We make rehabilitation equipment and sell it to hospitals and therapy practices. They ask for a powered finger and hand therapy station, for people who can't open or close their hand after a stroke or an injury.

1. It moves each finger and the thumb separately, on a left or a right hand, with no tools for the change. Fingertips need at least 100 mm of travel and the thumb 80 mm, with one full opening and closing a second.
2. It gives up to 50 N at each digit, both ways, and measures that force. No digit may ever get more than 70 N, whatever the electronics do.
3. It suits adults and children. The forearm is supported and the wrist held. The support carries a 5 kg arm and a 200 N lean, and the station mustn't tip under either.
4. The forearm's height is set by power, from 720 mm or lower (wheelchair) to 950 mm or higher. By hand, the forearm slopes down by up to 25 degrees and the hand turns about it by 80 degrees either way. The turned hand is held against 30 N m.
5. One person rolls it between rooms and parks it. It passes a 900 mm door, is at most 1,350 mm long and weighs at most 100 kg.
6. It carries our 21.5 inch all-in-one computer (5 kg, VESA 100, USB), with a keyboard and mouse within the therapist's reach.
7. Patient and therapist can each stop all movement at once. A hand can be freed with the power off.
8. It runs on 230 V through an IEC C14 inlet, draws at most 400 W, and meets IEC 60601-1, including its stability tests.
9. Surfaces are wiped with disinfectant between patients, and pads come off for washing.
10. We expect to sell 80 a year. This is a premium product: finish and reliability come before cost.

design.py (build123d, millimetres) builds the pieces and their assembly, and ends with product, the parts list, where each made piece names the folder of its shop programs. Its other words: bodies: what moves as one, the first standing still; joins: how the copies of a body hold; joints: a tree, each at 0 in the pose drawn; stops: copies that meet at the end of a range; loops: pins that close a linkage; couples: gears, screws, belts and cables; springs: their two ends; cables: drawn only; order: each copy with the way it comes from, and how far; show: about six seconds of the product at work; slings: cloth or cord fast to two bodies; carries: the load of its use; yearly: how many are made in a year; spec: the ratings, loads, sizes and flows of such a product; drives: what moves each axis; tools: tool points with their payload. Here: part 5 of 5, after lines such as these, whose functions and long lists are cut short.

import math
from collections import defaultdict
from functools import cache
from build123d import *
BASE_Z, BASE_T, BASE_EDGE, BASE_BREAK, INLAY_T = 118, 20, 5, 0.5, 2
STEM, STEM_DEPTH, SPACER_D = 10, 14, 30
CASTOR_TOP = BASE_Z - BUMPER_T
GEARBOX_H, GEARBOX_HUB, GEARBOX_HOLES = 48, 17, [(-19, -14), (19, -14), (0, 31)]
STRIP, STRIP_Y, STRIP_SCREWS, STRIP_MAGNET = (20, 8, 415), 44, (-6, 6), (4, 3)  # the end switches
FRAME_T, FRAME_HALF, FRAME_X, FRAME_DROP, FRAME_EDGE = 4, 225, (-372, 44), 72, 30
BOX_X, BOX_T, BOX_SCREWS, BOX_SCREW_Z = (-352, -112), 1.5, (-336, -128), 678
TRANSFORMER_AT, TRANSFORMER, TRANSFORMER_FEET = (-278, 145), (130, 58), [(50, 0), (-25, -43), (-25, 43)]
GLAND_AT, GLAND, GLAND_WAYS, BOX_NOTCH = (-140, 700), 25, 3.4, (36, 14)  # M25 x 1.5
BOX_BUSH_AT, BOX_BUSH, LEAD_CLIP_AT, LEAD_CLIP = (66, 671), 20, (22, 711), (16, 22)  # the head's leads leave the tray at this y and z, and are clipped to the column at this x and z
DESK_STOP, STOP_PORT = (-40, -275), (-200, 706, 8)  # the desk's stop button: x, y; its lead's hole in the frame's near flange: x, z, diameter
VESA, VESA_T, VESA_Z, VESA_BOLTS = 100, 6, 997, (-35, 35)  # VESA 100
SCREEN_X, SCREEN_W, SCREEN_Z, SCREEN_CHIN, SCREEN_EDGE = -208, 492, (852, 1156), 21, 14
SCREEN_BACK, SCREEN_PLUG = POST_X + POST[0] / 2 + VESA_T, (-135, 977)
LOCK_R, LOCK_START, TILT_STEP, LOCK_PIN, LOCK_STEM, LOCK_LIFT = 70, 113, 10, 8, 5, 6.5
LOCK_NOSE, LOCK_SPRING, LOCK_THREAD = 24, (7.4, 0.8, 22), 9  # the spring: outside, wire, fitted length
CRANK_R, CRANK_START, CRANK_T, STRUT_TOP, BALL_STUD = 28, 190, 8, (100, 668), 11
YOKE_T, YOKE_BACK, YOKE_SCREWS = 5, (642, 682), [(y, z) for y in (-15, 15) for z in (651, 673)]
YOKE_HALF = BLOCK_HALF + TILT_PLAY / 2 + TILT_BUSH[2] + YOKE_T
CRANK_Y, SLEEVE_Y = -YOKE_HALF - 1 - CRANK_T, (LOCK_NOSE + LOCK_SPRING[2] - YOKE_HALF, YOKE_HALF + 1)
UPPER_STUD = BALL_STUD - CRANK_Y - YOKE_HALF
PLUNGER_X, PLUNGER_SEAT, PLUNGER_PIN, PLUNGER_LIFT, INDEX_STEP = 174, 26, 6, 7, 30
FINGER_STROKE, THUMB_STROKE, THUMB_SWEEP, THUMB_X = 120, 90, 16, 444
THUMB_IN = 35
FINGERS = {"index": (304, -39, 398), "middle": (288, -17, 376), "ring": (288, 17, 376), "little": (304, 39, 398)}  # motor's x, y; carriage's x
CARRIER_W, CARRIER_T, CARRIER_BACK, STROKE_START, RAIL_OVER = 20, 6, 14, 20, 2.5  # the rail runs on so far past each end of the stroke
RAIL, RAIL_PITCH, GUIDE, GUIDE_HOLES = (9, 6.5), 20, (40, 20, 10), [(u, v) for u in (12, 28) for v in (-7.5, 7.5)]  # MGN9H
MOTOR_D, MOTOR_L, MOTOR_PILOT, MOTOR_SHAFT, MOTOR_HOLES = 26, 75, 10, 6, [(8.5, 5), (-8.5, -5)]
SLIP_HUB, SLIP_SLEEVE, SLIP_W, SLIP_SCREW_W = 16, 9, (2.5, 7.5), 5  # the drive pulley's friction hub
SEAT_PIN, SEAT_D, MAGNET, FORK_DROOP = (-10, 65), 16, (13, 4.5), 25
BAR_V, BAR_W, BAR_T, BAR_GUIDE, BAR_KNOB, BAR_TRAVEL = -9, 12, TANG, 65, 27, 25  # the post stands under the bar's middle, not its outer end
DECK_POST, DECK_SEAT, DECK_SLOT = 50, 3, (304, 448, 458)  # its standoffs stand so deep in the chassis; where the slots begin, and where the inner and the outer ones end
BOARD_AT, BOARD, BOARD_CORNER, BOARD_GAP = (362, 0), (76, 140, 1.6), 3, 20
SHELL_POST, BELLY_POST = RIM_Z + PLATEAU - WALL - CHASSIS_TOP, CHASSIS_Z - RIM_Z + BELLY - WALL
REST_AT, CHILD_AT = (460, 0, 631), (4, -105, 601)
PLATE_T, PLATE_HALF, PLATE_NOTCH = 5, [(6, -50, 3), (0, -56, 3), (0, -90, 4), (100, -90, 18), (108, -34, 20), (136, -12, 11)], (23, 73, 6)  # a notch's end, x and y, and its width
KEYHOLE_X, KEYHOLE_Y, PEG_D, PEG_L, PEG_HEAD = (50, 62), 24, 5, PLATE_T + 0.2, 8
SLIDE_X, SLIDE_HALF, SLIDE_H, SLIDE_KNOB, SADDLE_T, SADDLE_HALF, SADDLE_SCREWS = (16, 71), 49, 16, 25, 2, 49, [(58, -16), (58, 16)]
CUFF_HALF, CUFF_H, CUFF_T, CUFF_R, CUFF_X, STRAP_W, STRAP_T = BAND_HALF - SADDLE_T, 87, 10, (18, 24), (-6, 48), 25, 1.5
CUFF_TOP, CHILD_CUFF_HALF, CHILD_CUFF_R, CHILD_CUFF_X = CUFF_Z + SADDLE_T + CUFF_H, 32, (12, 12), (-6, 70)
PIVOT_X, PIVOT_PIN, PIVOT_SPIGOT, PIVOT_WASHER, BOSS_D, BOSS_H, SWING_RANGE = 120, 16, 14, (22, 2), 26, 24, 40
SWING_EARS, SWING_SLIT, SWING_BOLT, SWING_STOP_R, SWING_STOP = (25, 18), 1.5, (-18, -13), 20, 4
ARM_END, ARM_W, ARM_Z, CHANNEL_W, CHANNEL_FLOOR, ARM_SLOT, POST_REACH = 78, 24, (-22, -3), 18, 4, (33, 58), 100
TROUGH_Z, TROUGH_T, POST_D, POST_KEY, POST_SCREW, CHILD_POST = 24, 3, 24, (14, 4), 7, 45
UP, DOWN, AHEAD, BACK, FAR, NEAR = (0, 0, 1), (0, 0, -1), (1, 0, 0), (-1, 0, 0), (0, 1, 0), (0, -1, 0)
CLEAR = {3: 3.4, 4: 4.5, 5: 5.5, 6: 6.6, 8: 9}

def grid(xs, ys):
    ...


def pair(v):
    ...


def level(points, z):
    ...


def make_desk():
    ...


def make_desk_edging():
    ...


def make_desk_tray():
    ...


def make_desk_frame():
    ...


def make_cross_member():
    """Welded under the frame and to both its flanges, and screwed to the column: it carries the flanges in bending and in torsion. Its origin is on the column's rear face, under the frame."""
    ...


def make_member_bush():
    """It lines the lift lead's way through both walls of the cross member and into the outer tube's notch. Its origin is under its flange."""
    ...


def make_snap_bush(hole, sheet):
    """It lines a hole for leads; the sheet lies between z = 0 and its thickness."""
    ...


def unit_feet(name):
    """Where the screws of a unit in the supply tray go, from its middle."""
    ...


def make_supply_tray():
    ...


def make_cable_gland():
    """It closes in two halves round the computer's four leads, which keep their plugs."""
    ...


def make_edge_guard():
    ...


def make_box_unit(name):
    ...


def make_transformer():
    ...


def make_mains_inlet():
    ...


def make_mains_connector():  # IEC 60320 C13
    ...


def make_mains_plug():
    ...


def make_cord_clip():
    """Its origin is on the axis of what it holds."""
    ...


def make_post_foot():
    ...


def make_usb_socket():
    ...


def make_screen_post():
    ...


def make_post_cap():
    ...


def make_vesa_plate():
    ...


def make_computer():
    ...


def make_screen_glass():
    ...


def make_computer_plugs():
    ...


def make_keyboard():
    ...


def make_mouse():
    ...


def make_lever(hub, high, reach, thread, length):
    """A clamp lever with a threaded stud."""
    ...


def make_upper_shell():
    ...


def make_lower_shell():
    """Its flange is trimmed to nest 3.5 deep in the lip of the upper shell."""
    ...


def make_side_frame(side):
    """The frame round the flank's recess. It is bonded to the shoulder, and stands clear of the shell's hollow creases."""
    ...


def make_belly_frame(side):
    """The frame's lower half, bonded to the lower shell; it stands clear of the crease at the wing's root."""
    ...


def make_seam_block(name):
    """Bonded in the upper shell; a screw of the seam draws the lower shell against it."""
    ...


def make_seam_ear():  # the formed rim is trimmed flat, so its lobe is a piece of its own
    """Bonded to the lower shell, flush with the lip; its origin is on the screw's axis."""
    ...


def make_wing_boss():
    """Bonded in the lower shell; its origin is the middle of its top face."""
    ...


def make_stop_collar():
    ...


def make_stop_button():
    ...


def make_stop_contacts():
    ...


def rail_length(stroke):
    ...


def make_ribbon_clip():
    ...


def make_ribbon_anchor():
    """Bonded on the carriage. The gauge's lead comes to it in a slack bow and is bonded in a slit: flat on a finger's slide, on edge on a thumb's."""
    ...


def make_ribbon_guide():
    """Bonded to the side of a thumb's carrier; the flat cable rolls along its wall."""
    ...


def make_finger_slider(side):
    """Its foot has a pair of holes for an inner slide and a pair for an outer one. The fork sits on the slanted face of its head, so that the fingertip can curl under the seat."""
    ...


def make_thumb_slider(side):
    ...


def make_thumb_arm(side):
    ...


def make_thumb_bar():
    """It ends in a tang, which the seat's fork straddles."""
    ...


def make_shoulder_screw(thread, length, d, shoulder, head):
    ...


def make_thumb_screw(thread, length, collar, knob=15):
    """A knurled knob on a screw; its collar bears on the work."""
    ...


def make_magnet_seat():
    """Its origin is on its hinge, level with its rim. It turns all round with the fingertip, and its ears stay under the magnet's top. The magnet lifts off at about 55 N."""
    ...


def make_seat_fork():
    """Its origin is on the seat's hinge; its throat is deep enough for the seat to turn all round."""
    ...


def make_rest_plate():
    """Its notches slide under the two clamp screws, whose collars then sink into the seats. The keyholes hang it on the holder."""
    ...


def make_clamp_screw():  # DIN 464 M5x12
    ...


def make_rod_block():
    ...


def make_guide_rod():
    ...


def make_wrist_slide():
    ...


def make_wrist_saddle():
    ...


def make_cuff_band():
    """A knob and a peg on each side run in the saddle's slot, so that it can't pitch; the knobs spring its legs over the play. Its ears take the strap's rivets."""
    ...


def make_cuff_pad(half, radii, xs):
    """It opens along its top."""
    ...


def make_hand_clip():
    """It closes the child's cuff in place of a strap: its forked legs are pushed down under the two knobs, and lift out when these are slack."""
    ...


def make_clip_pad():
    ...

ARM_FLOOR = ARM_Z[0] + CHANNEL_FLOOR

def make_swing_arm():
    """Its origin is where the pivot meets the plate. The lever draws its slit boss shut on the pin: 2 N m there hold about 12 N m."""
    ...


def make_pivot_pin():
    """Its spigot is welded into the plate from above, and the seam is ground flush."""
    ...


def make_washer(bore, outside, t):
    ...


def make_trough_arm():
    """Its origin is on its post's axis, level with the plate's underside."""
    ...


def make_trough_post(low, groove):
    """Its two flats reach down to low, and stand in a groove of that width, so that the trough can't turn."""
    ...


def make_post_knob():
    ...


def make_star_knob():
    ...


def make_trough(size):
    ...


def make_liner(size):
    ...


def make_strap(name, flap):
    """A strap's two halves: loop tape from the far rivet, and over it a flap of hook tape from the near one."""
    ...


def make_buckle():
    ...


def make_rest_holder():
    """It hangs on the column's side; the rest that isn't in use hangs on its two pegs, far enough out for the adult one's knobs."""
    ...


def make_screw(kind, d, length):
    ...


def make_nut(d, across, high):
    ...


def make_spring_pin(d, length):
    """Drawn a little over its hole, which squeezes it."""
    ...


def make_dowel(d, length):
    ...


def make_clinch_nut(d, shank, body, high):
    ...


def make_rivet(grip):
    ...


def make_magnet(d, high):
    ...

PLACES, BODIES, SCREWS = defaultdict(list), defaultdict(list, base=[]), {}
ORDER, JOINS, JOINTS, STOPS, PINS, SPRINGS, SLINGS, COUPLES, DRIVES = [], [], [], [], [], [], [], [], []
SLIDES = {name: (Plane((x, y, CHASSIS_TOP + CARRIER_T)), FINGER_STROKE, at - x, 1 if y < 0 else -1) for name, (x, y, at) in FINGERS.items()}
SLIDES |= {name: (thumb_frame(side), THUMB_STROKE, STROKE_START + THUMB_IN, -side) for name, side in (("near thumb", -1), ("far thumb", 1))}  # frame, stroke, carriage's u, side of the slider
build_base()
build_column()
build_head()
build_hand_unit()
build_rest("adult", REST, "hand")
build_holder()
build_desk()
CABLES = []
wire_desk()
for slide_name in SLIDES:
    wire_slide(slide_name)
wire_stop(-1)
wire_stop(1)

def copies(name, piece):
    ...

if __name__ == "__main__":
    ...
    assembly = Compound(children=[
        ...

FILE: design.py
        *copies("Ribbon guide", make_ribbon_guide()),  # Ribbon guide
        *copies("Ribbon anchor", make_ribbon_anchor()),  # Ribbon anchor
        *copies("Ribbon clip", make_ribbon_clip()),  # Ribbon clip
        *copies("Finger slider near", make_finger_slider(1)),  # Finger slider near
        *copies("Finger slider far", make_finger_slider(-1)),  # Finger slider far
        *copies("Thumb slider near", make_thumb_slider(1)),  # Thumb slider near
        *copies("Thumb slider far", make_thumb_slider(-1)),  # Thumb slider far
        *copies("Thumb arm near", make_thumb_arm(-1)),  # Thumb arm near
        *copies("Thumb arm far", make_thumb_arm(1)),  # Thumb arm far
        *copies("Thumb bar", make_thumb_bar()),  # Thumb bar
        *copies("Guide screw", make_shoulder_screw(3, 4.5, 4, BAR_T + 0.15, 7)),  # Guide screw
        *copies("Bar knob", make_thumb_screw(4, 10, 1)),  # Bar knob
        *copies("Magnet seat", make_magnet_seat()),  # Magnet seat
        *copies("Seat fork", make_seat_fork()),  # Seat fork
        *copies("Seat pin", make_dowel(2, 3)),  # Seat pin
        *copies("Fingertip magnet", make_magnet(*MAGNET)),  # Fingertip magnet
        *copies("Upper shell", make_upper_shell()),  # Upper shell
        *copies("Lower shell", make_lower_shell()),  # Lower shell
        *copies("Side frame near", make_side_frame(-1)),  # Side frame near
        *copies("Side frame far", make_side_frame(1)),  # Side frame far
        *copies("Belly frame near", make_belly_frame(-1)),  # Belly frame near
        *copies("Belly frame far", make_belly_frame(1)),  # Belly frame far
        *copies("Flank block", make_seam_block("Flank block")),  # Flank block
        *copies("Wing block", make_seam_block("Wing block")),  # Wing block
        *copies("Seam ear", make_seam_ear()),  # Seam ear
        *copies("Wing boss", make_wing_boss()),  # Wing boss
        *copies("Stop collar", make_stop_collar()),  # Stop collar
        *copies("Stop button", make_stop_button()),  # Stop button
        *copies("Stop contacts", make_stop_contacts()),  # Stop contacts
        *copies("Rest plate", make_rest_plate()),  # Rest plate
        *copies("Clamp screw", make_clamp_screw()),  # Clamp screw
        *copies("Rod block", make_rod_block()),  # Rod block
        *copies("Guide rod", make_guide_rod()),  # Guide rod
        *copies("Wrist slide", make_wrist_slide()),  # Wrist slide
        *copies("Slide knob", make_thumb_screw(5, SLIDE_KNOB, 5, 16)),  # Slide knob
        *copies("Wrist saddle", make_wrist_saddle()),  # Wrist saddle
        *copies("Cuff band", make_cuff_band()),  # Cuff band
        *copies("Cuff knob", make_thumb_screw(5, 8, 22, 14)),  # Cuff knob
        *copies("Adult cuff pad", make_cuff_pad(CUFF_HALF, CUFF_R, CUFF_X)),  # Adult cuff pad
        *copies("Child cuff pad", make_cuff_pad(CHILD_CUFF_HALF, CHILD_CUFF_R, CHILD_CUFF_X)),  # Child cuff pad
        *copies("Cuff strap", make_strap("cuff", False)),  # Cuff strap
        *copies("Cuff flap", make_strap("cuff", True)),  # Cuff flap
        *copies("Cuff rivet", make_rivet(SADDLE_T + STRAP_T)),  # Cuff rivet
        *copies("Peg screw", make_shoulder_screw(4, 3, PEG_D, PEG_L, PEG_HEAD)),  # Peg screw
        *copies("Clip pad", make_clip_pad()),  # Clip pad
        *copies("Hand clip", make_hand_clip()),  # Hand clip
        *copies("Swing stop pin", make_spring_pin(SWING_STOP, 2 * PLATE_T)),  # Swing stop pin
        *copies("Swing arm", make_swing_arm()),  # Swing arm
        *copies("Pivot pin", make_pivot_pin()),  # Pivot pin
        *copies("Pivot washer", make_washer(CLEAR[6], *PIVOT_WASHER)),  # Pivot washer
        *copies("Swing lever", make_lever(14, 20, 42, 6, 20)),  # Swing lever
        *copies("Trough arm", make_trough_arm()),  # Trough arm
        *copies("Star knob", make_star_knob()),  # Star knob
        *copies("Adult post", make_trough_post(ARM_Z[1] - POST_KEY[1], POST_KEY[0])),  # Adult post
        *copies("Child post", make_trough_post(ARM_FLOOR, CHANNEL_W)),  # Child post
        *copies("Post knob", make_post_knob()),  # Post knob
        *copies("Adult trough", make_trough("adult")),  # Adult trough
        *copies("Child trough", make_trough("child")),  # Child trough
        *copies("Adult liner", make_liner("adult")),  # Adult liner
        *copies("Child liner", make_liner("child")),  # Child liner
        *copies("Adult strap", make_strap("adult", False)),  # Adult strap
        *copies("Adult flap", make_strap("adult", True)),  # Adult flap
        *copies("Child strap", make_strap("child", False)),  # Child strap
        *copies("Child flap", make_strap("child", True)),  # Child flap
        *copies("Strap rivet", make_rivet(TROUGH_T + STRAP_T)),  # Strap rivet
        *copies("Strap buckle", make_buckle()),  # Strap buckle
        *copies("Rest holder", make_rest_holder()),  # Rest holder
        *copies("Desk frame", make_desk_frame()),  # Desk frame
        *copies("Cross member", make_cross_member()),  # Cross member
        *copies("Member bush", make_member_bush()),  # Member bush
        *copies("Desk", make_desk()),  # Desk
        *copies("Desk edging", make_desk_edging()),  # Desk edging
        *copies("Desk tray", make_desk_tray()),  # Desk tray
        *copies("Supply tray", make_supply_tray()),  # Supply tray
        *copies("Clinch nut", make_clinch_nut(5, 6.4, 8.7, 2)),  # Clinch nut
        *copies("Post nut", make_clinch_nut(6, 8.7, 11, 4)),  # Post nut
        *copies("Cable gland", make_cable_gland()),  # Cable gland
        *copies("Gland nut", make_nut(GLAND, 32, 6)),  # Gland nut
        *copies("Edge guard", make_edge_guard()),  # Edge guard
        *copies("Tray bush", make_snap_bush(BOX_BUSH, BOX_T)),  # Tray bush
        *copies("Stop bush", make_snap_bush(STOP_PORT[2], FRAME_T)),  # Stop bush
        *copies("Earth nut", make_nut(4, 7, 3.2)),  # Earth nut
        *copies("Mains connector", make_mains_connector()),  # Mains connector
        *copies("Mains plug", make_mains_plug()),  # Mains plug
        *copies("Cord clip", make_cord_clip()),  # Cord clip

        *copies("Mains inlet", make_mains_inlet()),  # Mains inlet
        *copies("Power supply", make_box_unit("Power supply")),  # Power supply
        *copies("Stop relay", make_box_unit("Stop relay")),  # Stop relay
        *copies("Lift controller", make_box_unit("Lift controller")),  # Lift controller
        *copies("Fuse block", make_box_unit("Fuse block")),  # Fuse block
        *copies("USB isolator", make_box_unit("USB isolator")),  # USB isolator
        *copies("Brake chopper", make_box_unit("Brake chopper")),  # Brake chopper
        *copies("Transformer", make_transformer()),  # Transformer
        *copies("Post foot", make_post_foot()),  # Post foot
        *copies("USB socket", make_usb_socket()),  # USB socket
        *copies("Screen post", make_screen_post()),  # Screen post
        *copies("Post cap", make_post_cap()),  # Post cap
        *copies("VESA plate", make_vesa_plate()),  # VESA plate
        *copies("Computer", make_computer()),  # Computer
        *copies("Screen glass", make_screen_glass()),  # Screen glass
        *copies("Computer plugs", make_computer_plugs()),  # Computer plugs
        *copies("Keyboard", make_keyboard()),  # Keyboard
        *copies("Mouse", make_mouse()),  # Mouse
        *copies("Button screw M3x5", make_screw("Button screw", 3, 5)),  # Button screw M3x5
        *copies("Button screw M3x8", make_screw("Button screw", 3, 8)),  # Button screw M3x8
        *copies("Button screw M3x10", make_screw("Button screw", 3, 10)),  # Button screw M3x10
        *copies("Button screw M4x8", make_screw("Button screw", 4, 8)),  # Button screw M4x8
        *copies("Button screw M4x10", make_screw("Button screw", 4, 10)),  # Button screw M4x10
        *copies("Button screw M4x12", make_screw("Button screw", 4, 12)),  # Button screw M4x12
        *copies("Button screw M5x8", make_screw("Button screw", 5, 8)),  # Button screw M5x8
        *copies("Button screw M5x10", make_screw("Button screw", 5, 10)),  # Button screw M5x10
        *copies("Button screw M6x12", make_screw("Button screw", 6, 12)),  # Button screw M6x12
        *copies("Button screw M6x16", make_screw("Button screw", 6, 16)),  # Button screw M6x16
        *copies("Button screw M6x20", make_screw("Button screw", 6, 20)),  # Button screw M6x20
        *copies("Button screw M6x25", make_screw("Button screw", 6, 25)),  # Button screw M6x25
        *copies("Cap screw M3x8", make_screw("Cap screw", 3, 8)),  # Cap screw M3x8
        *copies("Cap screw M4x12", make_screw("Cap screw", 4, 12)),  # Cap screw M4x12
        *copies("Cap screw M4x20", make_screw("Cap screw", 4, 20)),  # Cap screw M4x20
        *copies("Cap screw M5x12", make_screw("Cap screw", 5, 12)),  # Cap screw M5x12
        *copies("Cap screw M5x18", make_screw("Cap screw", 5, 18)),  # Cap screw M5x18
        *copies("Cap screw M5x20", make_screw("Cap screw", 5, 20)),  # Cap screw M5x20
        *copies("Cap screw M6x20", make_screw("Cap screw", 6, 20)),  # Cap screw M6x20
        *copies("Cap screw M6x22", make_screw("Cap screw", 6, 22)),  # Cap screw M6x22
        *copies("Cap screw M6x25", make_screw("Cap screw", 6, 25)),  # Cap screw M6x25
        *copies("Cap screw M8x45", make_screw("Cap screw", 8, 45)),  # Cap screw M8x45
        *copies("Set screw M3x5", make_screw("Set screw", 3, 5)),  # Set screw M3x5
        *copies("Set screw M6x20", make_screw("Set screw", 6, 20)),  # Set screw M6x20
        *copies("Sunk screw M3x8", make_screw("Sunk screw", 3, 8)),  # Sunk screw M3x8
        *copies("Sunk screw M3x10", make_screw("Sunk screw", 3, 10)),  # Sunk screw M3x10
        *copies("Sunk screw M4x8", make_screw("Sunk screw", 4, 8)),  # Sunk screw M4x8
        *copies("Sunk screw M4x12", make_screw("Sunk screw", 4, 12)),  # Sunk screw M4x12
        *copies("Sunk screw M5x18", make_screw("Sunk screw", 5, 18)),  # Sunk screw M5x18
        *copies("Sunk screw M6x20", make_screw("Sunk screw", 6, 20)),  # Sunk screw M6x20
        *copies("Sunk screw M6x25", make_screw("Sunk screw", 6, 25)),  # Sunk screw M6x25
        *copies("Sunk screw M8x25", make_screw("Sunk screw", 8, 25)),  # Sunk screw M8x25
        *copies("Tapping screw 4.2x13", make_screw("Tapping screw", 4.2, 13)),  # Tapping screw 4.2x13
        *copies("Tapping screw 4.2x19", make_screw("Tapping screw", 4.2, 19)),  # Tapping screw 4.2x19
    ])


PITCH = {3: 0.5, 4: 0.7, 5: 0.8, 6: 1, 8: 1.25, 10: 1.5}
CASTOR = "twin-wheel swivel castor 100 mm with brake pedal, M10 stem"
LEAD_SCREW = "lead screw Tr 16 x 4, self-locking, with turned ends and flanged bronze nut"
LIFT_MOTOR = "DC motor 24 V 120 W with 15:1 helical gear, 3 N m at 200 rpm, thrust bearing and Hall encoder"
GEARMOTOR = "DC motor 26 mm, 24 V 30 W, with 12:1 planetary gear on ball bearings (140 N at 12 mm) and 512-line encoder"
PLUNGER = "spring index plunger M10x1, pin 6, stroke 7"
GAS_SPRING = "gas spring 10/22, 1000 N, stroke 20, oil-damped both ways, with ball joints M8 and a length adjuster: 118 to 122 between the balls"
SLIP_PULLEY = "3GT pulley, 16 teeth, on a friction slip hub set to 0.46 N m, 6 mm bore"
FINGER_GUIDE, THUMB_GUIDE = (f"linear guide MGN9H, stainless, rail {rail_length(stroke)} long" for stroke in (FINGER_STROKE, THUMB_STROKE))
IDLER = "3GT idler, 16 teeth, on two shielded ball bearings of 4 mm bore"
STOP_BUTTON = "emergency stop button 22 mm, 30 mm head, twist to release"
COMPUTER = "all-in-one computer 21.5 inch, 100-240 V 90 W, VESA 100, with its leads"


def made(folder, material, finish, **more):
    return {"folder": folder, "material": material, "finish": finish, **more}


def bought(name, **more):
    return {"bought": name, **more}


def male(d, start, end, pitch=None):
    return {"male": True, "d": d, "pitch": pitch or PITCH[d], "from": list(start), "to": list(end)}


def tapped(d, points, way, depth, pitch=None):
    return [{"male": False, "d": d, "pitch": pitch or PITCH[d], "from": list(p), "to": list(Vector(p) + Vector(way) * depth)} for p in points]


def standoff_threads(d, length):
    return [male(d, (0, 0, 0), (0, 0, -5.5)), *tapped(d, [(0, 0, length)], DOWN, 9)]


PIECES = {
    "Base plate": made("base_plate", "mild steel S235", "#ee7411 paint"),
    "Base inlay": made("base_inlay", "ABS", "#f2f2f0 plastic"),
    "Bumper": made("bumper", "rubber", "black rubber"),
    "Castor spacer": bought("steel spacer 30 x 10.5 x 8", finish="zinc steel", material="steel", grams=39),
    "Castor stem": bought(CASTOR, finish="zinc steel", material="steel", grams=110, threads=[male(STEM, (0, 0, CASTOR_TOP), (0, 0, BASE_Z + STEM_DEPTH))]),
    "Castor housing": bought(CASTOR, finish="#d8d8d6 plastic", material="PA6", grams=190),
    "Castor pedal": bought(CASTOR, finish="#3c3e46 plastic", material="PA6", grams=35),
    "Castor wheels": bought(CASTOR, finish="#3c3e46 plastic", material="PA6", grams=330),
    "Castor disc": bought(CASTOR, finish="#d0d0ce plastic", material="PA6", grams=22),
    "Column foot": made("column_foot", "mild steel S235", "#b9babd paint"),
    "Inner tube": made("inner_tube", "aluminium 6063-T6", "#f2f2f0 paint"),
    "Outer tube": made("outer_tube", "aluminium 6063-T6", "#f2f2f0 paint"),
    "Column collar": made("column_collar", "PA12", "#b9babd plastic"),
    "Top guide": made("top_guide", "PA12", "#b9babd plastic"),
    "Glide pad": made("glide_pad", "acetal (POM)", "#f2f2f0 plastic"),
    "Sprung pad": made("sprung_pad", "acetal (POM)", "#f2f2f0 plastic"),
    "Pad spring": bought("three disc springs DIN 2093 B 10 in series, free length 2.1", finish="blackened steel", material="steel", grams=0.54),
    "Column magnet": bought("MAGNET 4x3"),
    "Switch strip": bought("end-switch strip, two reed switches 400 apart, 24 V 0.5 A, with lead and plug", finish="black plastic", material="PVC", grams=60, threads=tapped(4, [(x, 0, 0) for x in STRIP_SCREWS], DOWN, 12)),
    "Column cap": made("column_cap", "aluminium 6061-T6", "aluminium"),
    "Thrust tube": made("thrust_tube", "aluminium 6061-T6", "aluminium"),
    "Lift nut": bought(LEAD_SCREW, finish="bronze", material="bronze", grams=130),
    "Lift screw": bought(LEAD_SCREW, finish="steel", material="steel", grams=600),
    "Stop ring": bought("pinned shaft collar 10 x 20 x 10", finish="steel", material="steel", grams=17),
    "Lift motor": bought(LIFT_MOTOR, finish="zinc steel", material="aluminium", grams=950, threads=tapped(6, level(GEARBOX_HOLES, 0), DOWN, 13)),
    "Lift hub": bought(LIFT_MOTOR, finish="steel", material="steel", grams=130),
    "Cross pin": bought("coiled spring pin ISO 8750 4x20", finish="stainless steel", material="steel", grams=1.5),
    "Tilt yoke": made("tilt_yoke", "structural steel S355", "zinc steel"),
    "Tilt block": made("tilt_block", "aluminium 6061-T6", "aluminium"),
    "Tilt bush": bought("flanged polymer bearing 16 x 18 x 6", finish="dark grey plastic", material="PA6-GF30", grams=0.8),
    "Tilt pin": made("tilt_pin", "structural steel S355", "zinc steel"),
    "Tilt crank": made("tilt_crank", "structural steel S355", "zinc steel"),
    "Crank pin": bought("coiled spring pin ISO 8750 5x30", finish="stainless steel", material="steel", grams=3),
    "Upper ball stud": bought(GAS_SPRING, finish="zinc steel", material="steel", grams=30, threads=[male(8, (0, 0, -UPPER_STUD), (0, 0, -UPPER_STUD - YOKE_T))]),
    "Lower ball stud": bought(GAS_SPRING, finish="zinc steel", material="steel", grams=10, threads=[male(8, (0, 0, -BALL_STUD), (0, 0, -BALL_STUD - CRANK_T))]),
    "Gas tube": bought(GAS_SPRING, finish="black paint", material="steel", grams=90),
    "Gas rod": bought(GAS_SPRING, finish="chrome", material="steel", grams=45),
    "Lock pin": made("lock_pin", "stainless steel 303", "stainless steel", threads=[male(LOCK_STEM, (0, 0, YOKE_HALF + SLEEVE_Y[1] - 1), (0, 0, YOKE_HALF + SLEEVE_Y[1] + LOCK_THREAD))]),
    "Lock spring": bought("compression spring, wire 0.8, outer 7.4, 12 coils, free length 30", finish="stainless steel", material="steel", grams=1.2),
    "Lock sleeve": made("lock_sleeve", "stainless steel 303", "stainless steel"),
    "Lock knob": made("lock_knob", "aluminium 6061-T6", "aluminium", threads=tapped(LOCK_STEM, [(0, 0, 0)], UP, LOCK_THREAD + 2)),
    "Head cover near": made("head_cover_near", "PA12", "#f2f2f0 paint"),
    "Head cover far": made("head_cover_far", "PA12", "#f2f2f0 paint"),
    "Head shroud": made("head_shroud", "PA12", "#f2f2f0 paint"),
    "Bellows": bought("folding cover of coated fabric, 131 wide, 12 to 110 long, with self-adhesive ends", finish="#e4e4e2 fabric", material="fabric", grams=7),
    "Lead clamp": made("lead_clamp", "PA12", "#f2f2f0 plastic"),
    "Lead grip": bought("strain relief bush for a 3 mm lead in a 10 mm hole", finish="black plastic", material="PA6", grams=0.8),
    "Lead clip": bought("self-adhesive cable clip for a bundle of 17 x 9", finish="white plastic", material="PA6", grams=1),
    "Control panel": bought("membrane keypad, 3 keys, 24 V 50 mA, self-adhesive", finish="#5c616b plastic", material="PET", grams=4),
    "Roll shaft": made("roll_shaft", "stainless steel 303", "stainless steel"),
    "Roll bush": made("roll_bush", "phosphor bronze", "bronze"),
    "Cable bush": bought("snap bushing for a 23 mm hole", finish="black plastic", material="PA6", grams=1),
    "Neck": made("neck", "aluminium 6061-T6", "#f2f2f0 paint"),
    "Neck bracket": made("neck_bracket", "aluminium 6061-T6", "aluminium"),
    "Foot pin": bought("coiled spring pin ISO 8750 5x20", finish="stainless steel", material="steel", grams=2),
    "Stop washer": made("stop_washer", "stainless steel 304", "stainless steel"),
    "Plunger body": bought(PLUNGER, finish="#f2f2f0 paint", material="steel", grams=18, threads=[male(10, (0, 0, 0), (0, 0, -5), 1)]),
    "Plunger knob": bought(PLUNGER, finish="black plastic", material="steel", grams=16),
    "Chassis": made("chassis", "aluminium 6061-T6", "aluminium"),
    "Thumb bridge": made("thumb_bridge", "stainless steel 304", "stainless steel"),
    "Seat block": made("seat_block", "aluminium 6061-T6", "aluminium"),
    "Deck": made("deck", "stainless steel 304", "stainless steel"),
    "Cable duct": made("cable_duct", "PA12", "#f2f2f0 plastic"),
    "Board standoff": bought("hexagon standoff M3 x 20, male and female", finish="brass", material="brass", grams=4, threads=standoff_threads(3, BOARD_GAP)),
    "Belly standoff": bought("hexagon standoff M4 x 75, male and female", finish="zinc steel", material="steel", grams=24, threads=standoff_threads(4, BELLY_POST)),
    "Deck standoff": bought("hexagon standoff M3 x 50, male and female", finish="zinc steel", material="steel", grams=10, threads=standoff_threads(3, DECK_POST)),
    "Shell standoff": bought("hexagon standoff M4 x 50, male and female", finish="zinc steel", material="steel", grams=16, threads=standoff_threads(4, SHELL_POST)),
    "Controller board": made("controller_board", "FR4", "green plastic"),
    "Finger carrier": made("finger_carrier", "aluminium 6061-T6", "aluminium"),
    "Thumb carrier": made("thumb_carrier", "aluminium 6061-T6", "aluminium"),
    "Finger rail": bought(FINGER_GUIDE, finish="stainless steel", material="steel", grams=61),
    "Finger guide": bought(FINGER_GUIDE, finish="stainless steel", material="steel", grams=26, threads=tapped(3, level(GUIDE_HOLES, GUIDE[2]), DOWN, 4)),
    "Thumb rail": bought(THUMB_GUIDE, finish="stainless steel", material="steel", grams=49),
    "Thumb guide": bought(THUMB_GUIDE, finish="stainless steel", material="steel", grams=26, threads=tapped(3, level(GUIDE_HOLES, GUIDE[2]), DOWN, 4)),
    "Gearmotor": bought(GEARMOTOR, finish="blackened steel", material="steel", grams=205, threads=tapped(3, level(MOTOR_HOLES, 0), DOWN, 6)),
    "Motor shaft": bought(GEARMOTOR, finish="steel", material="steel", grams=10),
    "Drive pulley": bought(SLIP_PULLEY, finish="aluminium", material="aluminium", grams=8),
    "Slip hub": bought(SLIP_PULLEY, finish="steel", material="steel", grams=10, threads=tapped(3, [(-SLIP_HUB / 2, 0, SLIP_SCREW_W)], AHEAD, 5)),
    "Idler": bought(IDLER, finish="aluminium", material="aluminium", grams=3),
    "Idler race": bought(IDLER, finish="steel", material="steel", grams=2),
    "Idler post": made("idler_post", "stainless steel 303", "stainless steel"),
    "Idler clip": bought("DIN6799 3.2"),
    "Finger belt": bought("toothed belt 3GT 435 x 6", finish="black rubber", material="rubber", grams=6),
    "Thumb belt": bought("toothed belt 3GT 375 x 6", finish="black rubber", material="rubber", grams=5),
    "Buffer": made("buffer", "rubber", "black rubber"),
    "Home sensor": bought("Hall switch, 3 mm barrel, 5 V 10 mA, with lead", finish="stainless steel", material="steel", grams=1),
    "Carriage": made("carriage", "aluminium 6061-T6", "aluminium"),
    "Force beam": made("force_beam", "aluminium 7075-T6", "aluminium"),
    "Strain gauge": bought("foil strain gauge, full bridge 350 ohm, 5 V, with a flexing lead of 0.1 polyimide and 18 um rolled copper", finish="#b8741a plastic", material="PET", grams=0.05),
    "Home magnet": bought("MAGNET 3x2"),
    "Ribbon guide": made("ribbon_guide", "PA12", "#f2f2f0 plastic"),
    "Ribbon anchor": made("ribbon_anchor", "PA12", "#f2f2f0 plastic"),
    "Ribbon clip": bought("self-adhesive flat cable clip, 5 mm", finish="white plastic", material="PA6", grams=0.2),
    "Finger slider near": made("finger_slider_near", "stainless spring steel 301", "stainless steel"),
    "Finger slider far": made("finger_slider_far", "stainless spring steel 301", "stainless steel"),
    "Thumb slider near": made("thumb_slider_near", "stainless spring steel 301", "stainless steel"),
    "Thumb slider far": made("thumb_slider_far", "stainless spring steel 301", "stainless steel"),
    "Thumb arm near": made("thumb_arm_near", "aluminium 7075-T6", "polished aluminium"),
    "Thumb arm far": made("thumb_arm_far", "aluminium 7075-T6", "polished aluminium"),
    "Thumb bar": made("thumb_bar", "aluminium 7075-T6", "polished aluminium"),
    "Guide screw": bought("shoulder screw DIN 923 M3, shoulder 4 x 6", finish="stainless steel", material="steel", grams=1.3, threads=[male(3, (0, 0, -BAR_T - 0.15), (0, 0, -BAR_T - 4.65))]),
    "Bar knob": bought("knurled thumb screw M4x10", finish="black plastic", material="PA6", grams=4, threads=[male(4, (0, 0, 0), (0, 0, -10))]),
    "Magnet seat": made("magnet_seat", "stainless steel 430", "stainless steel"),
    "Seat fork": made("seat_fork", "aluminium 7075-T6", "aluminium"),
    "Seat pin": bought("hardened stainless dowel pin 2 m6 x 3", finish="stainless steel", material="steel", grams=0.07),
    "Fingertip magnet": bought("neodymium pot magnet 13 x 4.5, holding force 60 N", finish="zinc steel", material="steel", grams=4.5),
    "Upper shell": made("upper_shell", "ABS", "#f2f2f0 plastic"),
    "Lower shell": made("lower_shell", "ABS", "#f2f2f0 plastic"),
    "Side frame near": made("side_frame_near", "PA12", "#ee7411 paint"),
    "Side frame far": made("side_frame_far", "PA12", "#ee7411 paint"),
    "Belly frame near": made("belly_frame_near", "PA12", "#ee7411 paint"),
    "Belly frame far": made("belly_frame_far", "PA12", "#ee7411 paint"),
    "Flank block": made("flank_block", "PA12", "#f2f2f0 plastic"),
    "Wing block": made("wing_block", "PA12", "#f2f2f0 plastic"),
    "Seam ear": made("seam_ear", "PA12", "#f2f2f0 plastic"),
    "Wing boss": made("wing_boss", "ABS", "#f2f2f0 plastic"),
    "Stop collar": bought(STOP_BUTTON, finish="#e8c410 plastic", material="PA6", grams=10, threads=[male(22, (0, 0, 0), (0, 0, -14), 1.5)]),
    "Stop button": bought(STOP_BUTTON, finish="#c8201c plastic", material="PA6", grams=14),
    "Stop contacts": bought("contact block with ring nut M22, 2 normally closed contacts, 24 V 3 A, 45 deep", finish="black plastic", material="PA6", grams=28, threads=tapped(22, [(0, 0, 0)], DOWN, 11.5, 1.5)),
    "Rest plate": made("rest_plate", "stainless steel 304", "stainless steel"),
    "Clamp screw": bought("knurled thumb screw DIN 464 M5x12", finish="stainless steel", material="steel", grams=16, threads=[male(5, (0, 0, 0), (0, 0, -12))]),
    "Rod block": made("rod_block", "aluminium 6061-T6", "aluminium"),
    "Guide rod": made("guide_rod", "free-cutting steel 11SMnPb30", "blackened steel"),
    "Wrist slide": made("wrist_slide", "aluminium 6061-T6", "aluminium"),
    "Slide knob": bought("knurled thumb screw M5x25", finish="black plastic", material="PA6", grams=8, threads=[male(5, (0, 0, 0), (0, 0, -SLIDE_KNOB))]),
    "Wrist saddle": made("wrist_saddle", "stainless steel 304", "stainless steel"),
    "Cuff band": made("cuff_band", "stainless steel 304", "black paint"),
    "Cuff knob": bought("knurled thumb screw M5x8 with long collar", finish="black plastic", material="PA6", grams=12, threads=[male(5, (0, 0, 0), (0, 0, -8))]),
    "Adult cuff pad": made("adult_cuff_pad", "foam", "#1c1c24 fabric"),
    "Child cuff pad": made("child_cuff_pad", "foam", "#e8500c fabric"),
    "Cuff strap": made("cuff_strap", "fabric", "#26262a fabric"),
    "Cuff flap": made("cuff_flap", "fabric", "#26262a fabric"),
    "Cuff rivet": bought("RIVET 4x3.5", finish="blackened steel"),
    "Peg screw": bought("shoulder screw M4x3, shoulder 5 x 5", finish="stainless steel", material="steel", grams=1.8, threads=[male(4, (0, 0, -PEG_L), (0, 0, -PEG_L - 3))]),
    "Clip pad": made("clip_pad", "felt", "white fabric"),
    "Hand clip": made("hand_clip", "stainless steel 304", "stainless steel"),
    "Swing stop pin": bought("coiled spring pin ISO 8750 4x10", finish="stainless steel", material="steel", grams=0.7),
    "Swing arm": made("swing_arm", "aluminium 7075-T6", "polished aluminium"),
    "Pivot pin": made("pivot_pin", "stainless steel 304", "stainless steel"),
    "Pivot washer": bought("washer ISO 7094 6, 6.6 x 22 x 2", finish="stainless steel", material="steel", grams=5),
    "Swing lever": bought("clamp lever M6x20, 45 long", finish="black plastic", material="zinc", grams=34, threads=[male(6, (0, 0, 0), (0, 0, -20))]),
    "Trough arm": made("trough_arm", "aluminium 7075-T6", "polished aluminium"),
    "Star knob": bought("star knob 26, M6x18", finish="black plastic", material="PA6", grams=12, threads=[male(6, (0, 0, 0), (0, 0, -18))]),
    "Adult post": made("adult_post", "aluminium 6061-T6", "aluminium"),
    "Child post": made("child_post", "aluminium 6061-T6", "aluminium"),
    "Post knob": bought("round knob 25, M6x28", finish="#f2f2f0 plastic", material="PA6", grams=14, threads=[male(6, (0, 0, 0), (0, 0, -28))]),
    "Adult trough": made("adult_trough", "aluminium 5052-H32", "#a3a4ac paint"),
    "Child trough": made("child_trough", "aluminium 5052-H32", "#d9dadd paint"),
    "Adult liner": made("adult_liner", "foam", "#1c1c24 fabric"),
    "Child liner": made("child_liner", "foam", "#e8500c fabric"),
    "Adult strap": made("adult_strap", "fabric", "#18181a fabric"),
    "Adult flap": made("adult_flap", "fabric", "#18181a fabric"),
    "Child strap": made("child_strap", "fabric", "#18181a fabric"),
    "Child flap": made("child_flap", "fabric", "#18181a fabric"),
    "Strap rivet": bought("RIVET 4x4.5", finish="brass"),
    "Strap buckle": bought("strap slider for 25 mm webbing", finish="black plastic", material="acetal (POM)", grams=1.5),
    "Rest holder": made("rest_holder", "stainless steel 304", "stainless steel"),
    "Desk frame": made("desk_frame", "mild steel S235", "#f2f2f0 paint"),
    "Cross member": made("cross_member", "mild steel S235", "#f2f2f0 paint"),
    "Member bush": made("member_bush", "PA12", "#f2f2f0 plastic"),
    "Desk": made("desk", "ABS", "#f2f2f0 plastic"),
    "Desk edging": bought("self-adhesive edge band 6 x 1.5, by the metre", finish="#ee7411 plastic", material="TPE", grams=25),
    "Desk tray": made("desk_tray", "PA12", "#f2f2f0 paint"),
    "Supply tray": made("supply_tray", "steel DC01", "#f2f2f0 paint"),
    "Clinch nut": bought("CLINCH M5"),
    "Post nut": bought("CLINCH M6"),
    "Cable gland": bought("split cable gland M25x1.5 with an insert for four leads of 4.5 to 6", finish="black plastic", material="PA6", grams=16, threads=[male(GLAND, (0, 0, 0), (0, 0, -9), 1.5)]),
    "Gland nut": bought("lock nut M25x1.5", finish="black plastic", material="PA6", grams=3, threads=tapped(GLAND, [(0, 0, 0)], UP, 6, 1.5)),
    "Edge guard": bought("self-adhesive edge guard for 1.5 mm sheet, by the metre", finish="black rubber", material="rubber", grams=1),
    "Tray bush": bought("snap bushing for a 20 mm hole", finish="black plastic", material="PA6", grams=0.8),
    "Stop bush": bought("snap bushing for an 8 mm hole in 4 mm sheet", finish="black plastic", material="PA6", grams=0.3),
    "Earth nut": bought("ISO4032 M4"),
    "Mains connector": bought("mains connector IEC 60320 C13, 250 V 10 A", finish="black plastic", material="PVC", grams=25),
    "Mains plug": bought("mains plug CEE 7/7, 250 V 16 A", finish="black plastic", material="PVC", grams=45),
    "Cord clip": bought("self-adhesive cord clip 11 mm", finish="black plastic", material="PA6", grams=2),
    "Mains inlet": bought("mains inlet IEC 60320 C14 with filter, 2 fuses T4A and 2-pole switch, 250 V", finish="black plastic", material="PA6-GF30 V0", grams=70),
    "Power supply": bought("enclosed medical power supply 100-240 V to 24 V 300 W", finish="aluminium", material="aluminium", grams=950, threads=tapped(4, level(unit_feet("Power supply"), 0), UP, 8)),
    "Stop relay": bought("two-channel safety relay with reset, 24 V, contacts 16 A", finish="#e8c410 plastic", material="PA6", grams=210, threads=tapped(4, level(unit_feet("Stop relay"), 0), UP, 8)),
    "Lift controller": bought("DC motor controller 24 V 10 A with key inputs", finish="dark grey plastic", material="ABS", grams=190, threads=tapped(4, level(unit_feet("Lift controller"), 0), UP, 8)),
    "Fuse block": bought("pluggable terminal block with two blade fuses, 10 A and 1 A, 32 V", finish="black plastic", material="PA6 V0", grams=45, threads=tapped(4, level(unit_feet("Fuse block"), 0), UP, 8)),
    "USB isolator": bought("medical USB isolator, 4 kV, 5 V 0.5 A, with sockets", finish="dark grey plastic", material="ABS", grams=45, threads=tapped(4, level(unit_feet("USB isolator"), 0), UP, 8)),
    "Brake chopper": bought("shunt regulator with its resistor, set to 26 V, 25 W and 300 W for a second", finish="aluminium", material="aluminium", grams=90, threads=tapped(4, level(unit_feet("Brake chopper"), 0), UP, 8)),
    "Transformer": bought("potted medical isolating transformer 115/230 V, 400 VA, with thermal fuse", finish="black plastic", material="steel", grams=4200, threads=tapped(5, level(TRANSFORMER_FEET, 0), UP, 10)),
    "Post foot": made("post_foot", "mild steel S235", "#f2f2f0 paint"),
    "USB socket": bought("snap-in USB A socket for a 19 mm hole, 5 V 0.5 A, with lead", finish="#b9babd plastic", material="PA6", grams=10),
    "Screen post": made("screen_post", "aluminium 6063-T6", "#f2f2f0 paint"),
    "Post cap": made("post_cap", "PA12", "#f2f2f0 plastic"),
    "VESA plate": made("vesa_plate", "mild steel S235", "#f2f2f0 paint"),
    "Computer": bought(COMPUTER, finish="#f2f2f0 plastic", material="PC-ABS V0", grams=4300, threads=tapped(4, [(SCREEN_BACK - SCREEN_X, y, z) for y, z in grid(pair(VESA / 2), pair(VESA / 2))], AHEAD, 9)),
    "Screen glass": bought(COMPUTER, finish="#34363c plastic", material="glass", grams=650),
    "Computer plugs": bought(COMPUTER, finish="black plastic", material="PVC", grams=50),
    "Keyboard": bought("compact wireless keyboard", finish="#f2f2f0 plastic", material="ABS", grams=400),
    "Mouse": bought("wireless mouse", finish="#f2f2f0 plastic", material="ABS", grams=90),
    **{name: bought(screw[3], finish="stainless steel") for name, screw in SCREWS.items()},
}
OPEN = {name: STROKE_START - SLIDES[name][2] + 4 for name in FINGERS} | {"near thumb": THUMB_STROKE - THUMB_IN - 4, "far thumb": 0}
GRASP = {name: STROKE_START + FINGER_STROKE - SLIDES[name][2] - 12 for name in FINGERS} | {"near thumb": 4 - THUMB_IN}

product = {
    "name": "Finger and hand therapy station",
    "yearly": 80,
    "pieces": PIECES,
    "bodies": dict(BODIES),
    "joins": JOINS,
    "joints": JOINTS,
    "stops": STOPS,
    "loops": PINS,
    "springs": SPRINGS,
    "slings": SLINGS,
    "couples": COUPLES,
    "drives": DRIVES,
    "tools": [{"on": "Adult trough-1", "at": [REST_AT[0] + 176, 0, REST_AT[2] + TROUGH_Z + TROUGH_T], "payload_kg": 5}],
    # Mains 230 V 2 A: cord, fused inlet with two-pole switch, isolating transformer, then the power supply (3 cores) and the computer (3 cores). Tray and desk frame have an earth stud each.
    # Hand cable, 10 x 0.5 mm2: two cores for the drive rail, one for the logic rail, three for their return, four for the stop loops.
    # Logic rail 24 V 0.3 A: power supply, past the relay's contacts, 1 A fuse, hand cable, controller board, which makes 5 V 0.5 A and 3.3 V 0.15 A from it.
    # Drive rail 24 V 12 A: power supply, stop relay's contacts, then the lift controller (2 x 1.5 mm2), and through a 10 A fuse the hand cable (9 A at the peak).
    # Fingers that drive the slides feed the drive rail, with 15 W at most: the brake chopper, on the relay's load side, burns this above 26 V. A suppressor diode on the board takes it if the fuse is open.
    # The lift and the slides don't peak together: the column is set before a session.
    # Lift motor, 5 A and 8 A at the peak, with its Hall encoder and the switch strip's lead: lift controller, lift lead. Keypad's up and down keys: its key inputs, panel lead.
    # Six slide motors, 1 A and 1.5 A at the peak: one DRV8871 each on the board; each motor lead has the encoder's four cores too, for the processor's counters.
    # Six strain gauges: one INA333 each, which reads 150 N either way and is zeroed at homing, by a flat lead in a rolling loop that is held at both ends. Six home sensors: processor inputs, by their own leads.
    # Two stop buttons with two contacts each: their leads, the board, four cores of the hand cable, the two channels of the stop relay, which cuts the drive rail.
    # The desk's stop button lies in series in the same two channels, by its own lead of four cores to the stop relay.
    # Reset, after power-up and after each stop: the keypad's third key, two cores of the panel lead, spare terminals of the lift controller, the stop relay's reset input.
    # Computer: USB through the isolator to the board, and to the socket in the post's foot. There is no fan and no brake: the lift screw locks itself.
    "cables": CABLES,
    "order": ORDER,
    "carries": [{"on": ["Adult trough-1"], "newtons": 200}],
    "show": [
        {"move": {"lift": 200}, "seconds": 1.4},
        {"move": OPEN, "seconds": 0.5},
        {"move": GRASP, "seconds": 0.6},
        {"move": OPEN, "seconds": 0.6},
        {"move": {"tilt lock": LOCK_LIFT, "plunger": PLUNGER_LIFT}, "seconds": 0.4},
        {"move": {"tilt": 2 * TILT_STEP, "roll": 2 * INDEX_STEP}, "seconds": 0.9},
        {"move": {"tilt lock": 0, "plunger": 0}, "seconds": 0.4},
        {"move": {name: GRASP[name] for name in FINGERS} | {"far thumb": 4 - THUMB_IN}, "seconds": 0.6},
        {"move": OPEN, "seconds": 0.6},
    ],
    "spec": {
        "grams": 83000,
        "volts": 230, "watts": 400,
        "loads": [{"on": "Magnet seat-1", "newtons": 50, "way": AHEAD, "at": list(PLACES["Magnet seat"][0].position)},
                  {"on": "Magnet seat-5", "newtons": 50, "way": list(SLIDES["near thumb"][0].x_dir), "at": list(PLACES["Magnet seat"][4].position)},
                  {"on": "Adult trough-1", "newtons": 200, "way": DOWN}, {"joint": "roll", "newton_metres": 30}],
        "mates": [["VESA plate-1", "VESA 100"]],
    },
}
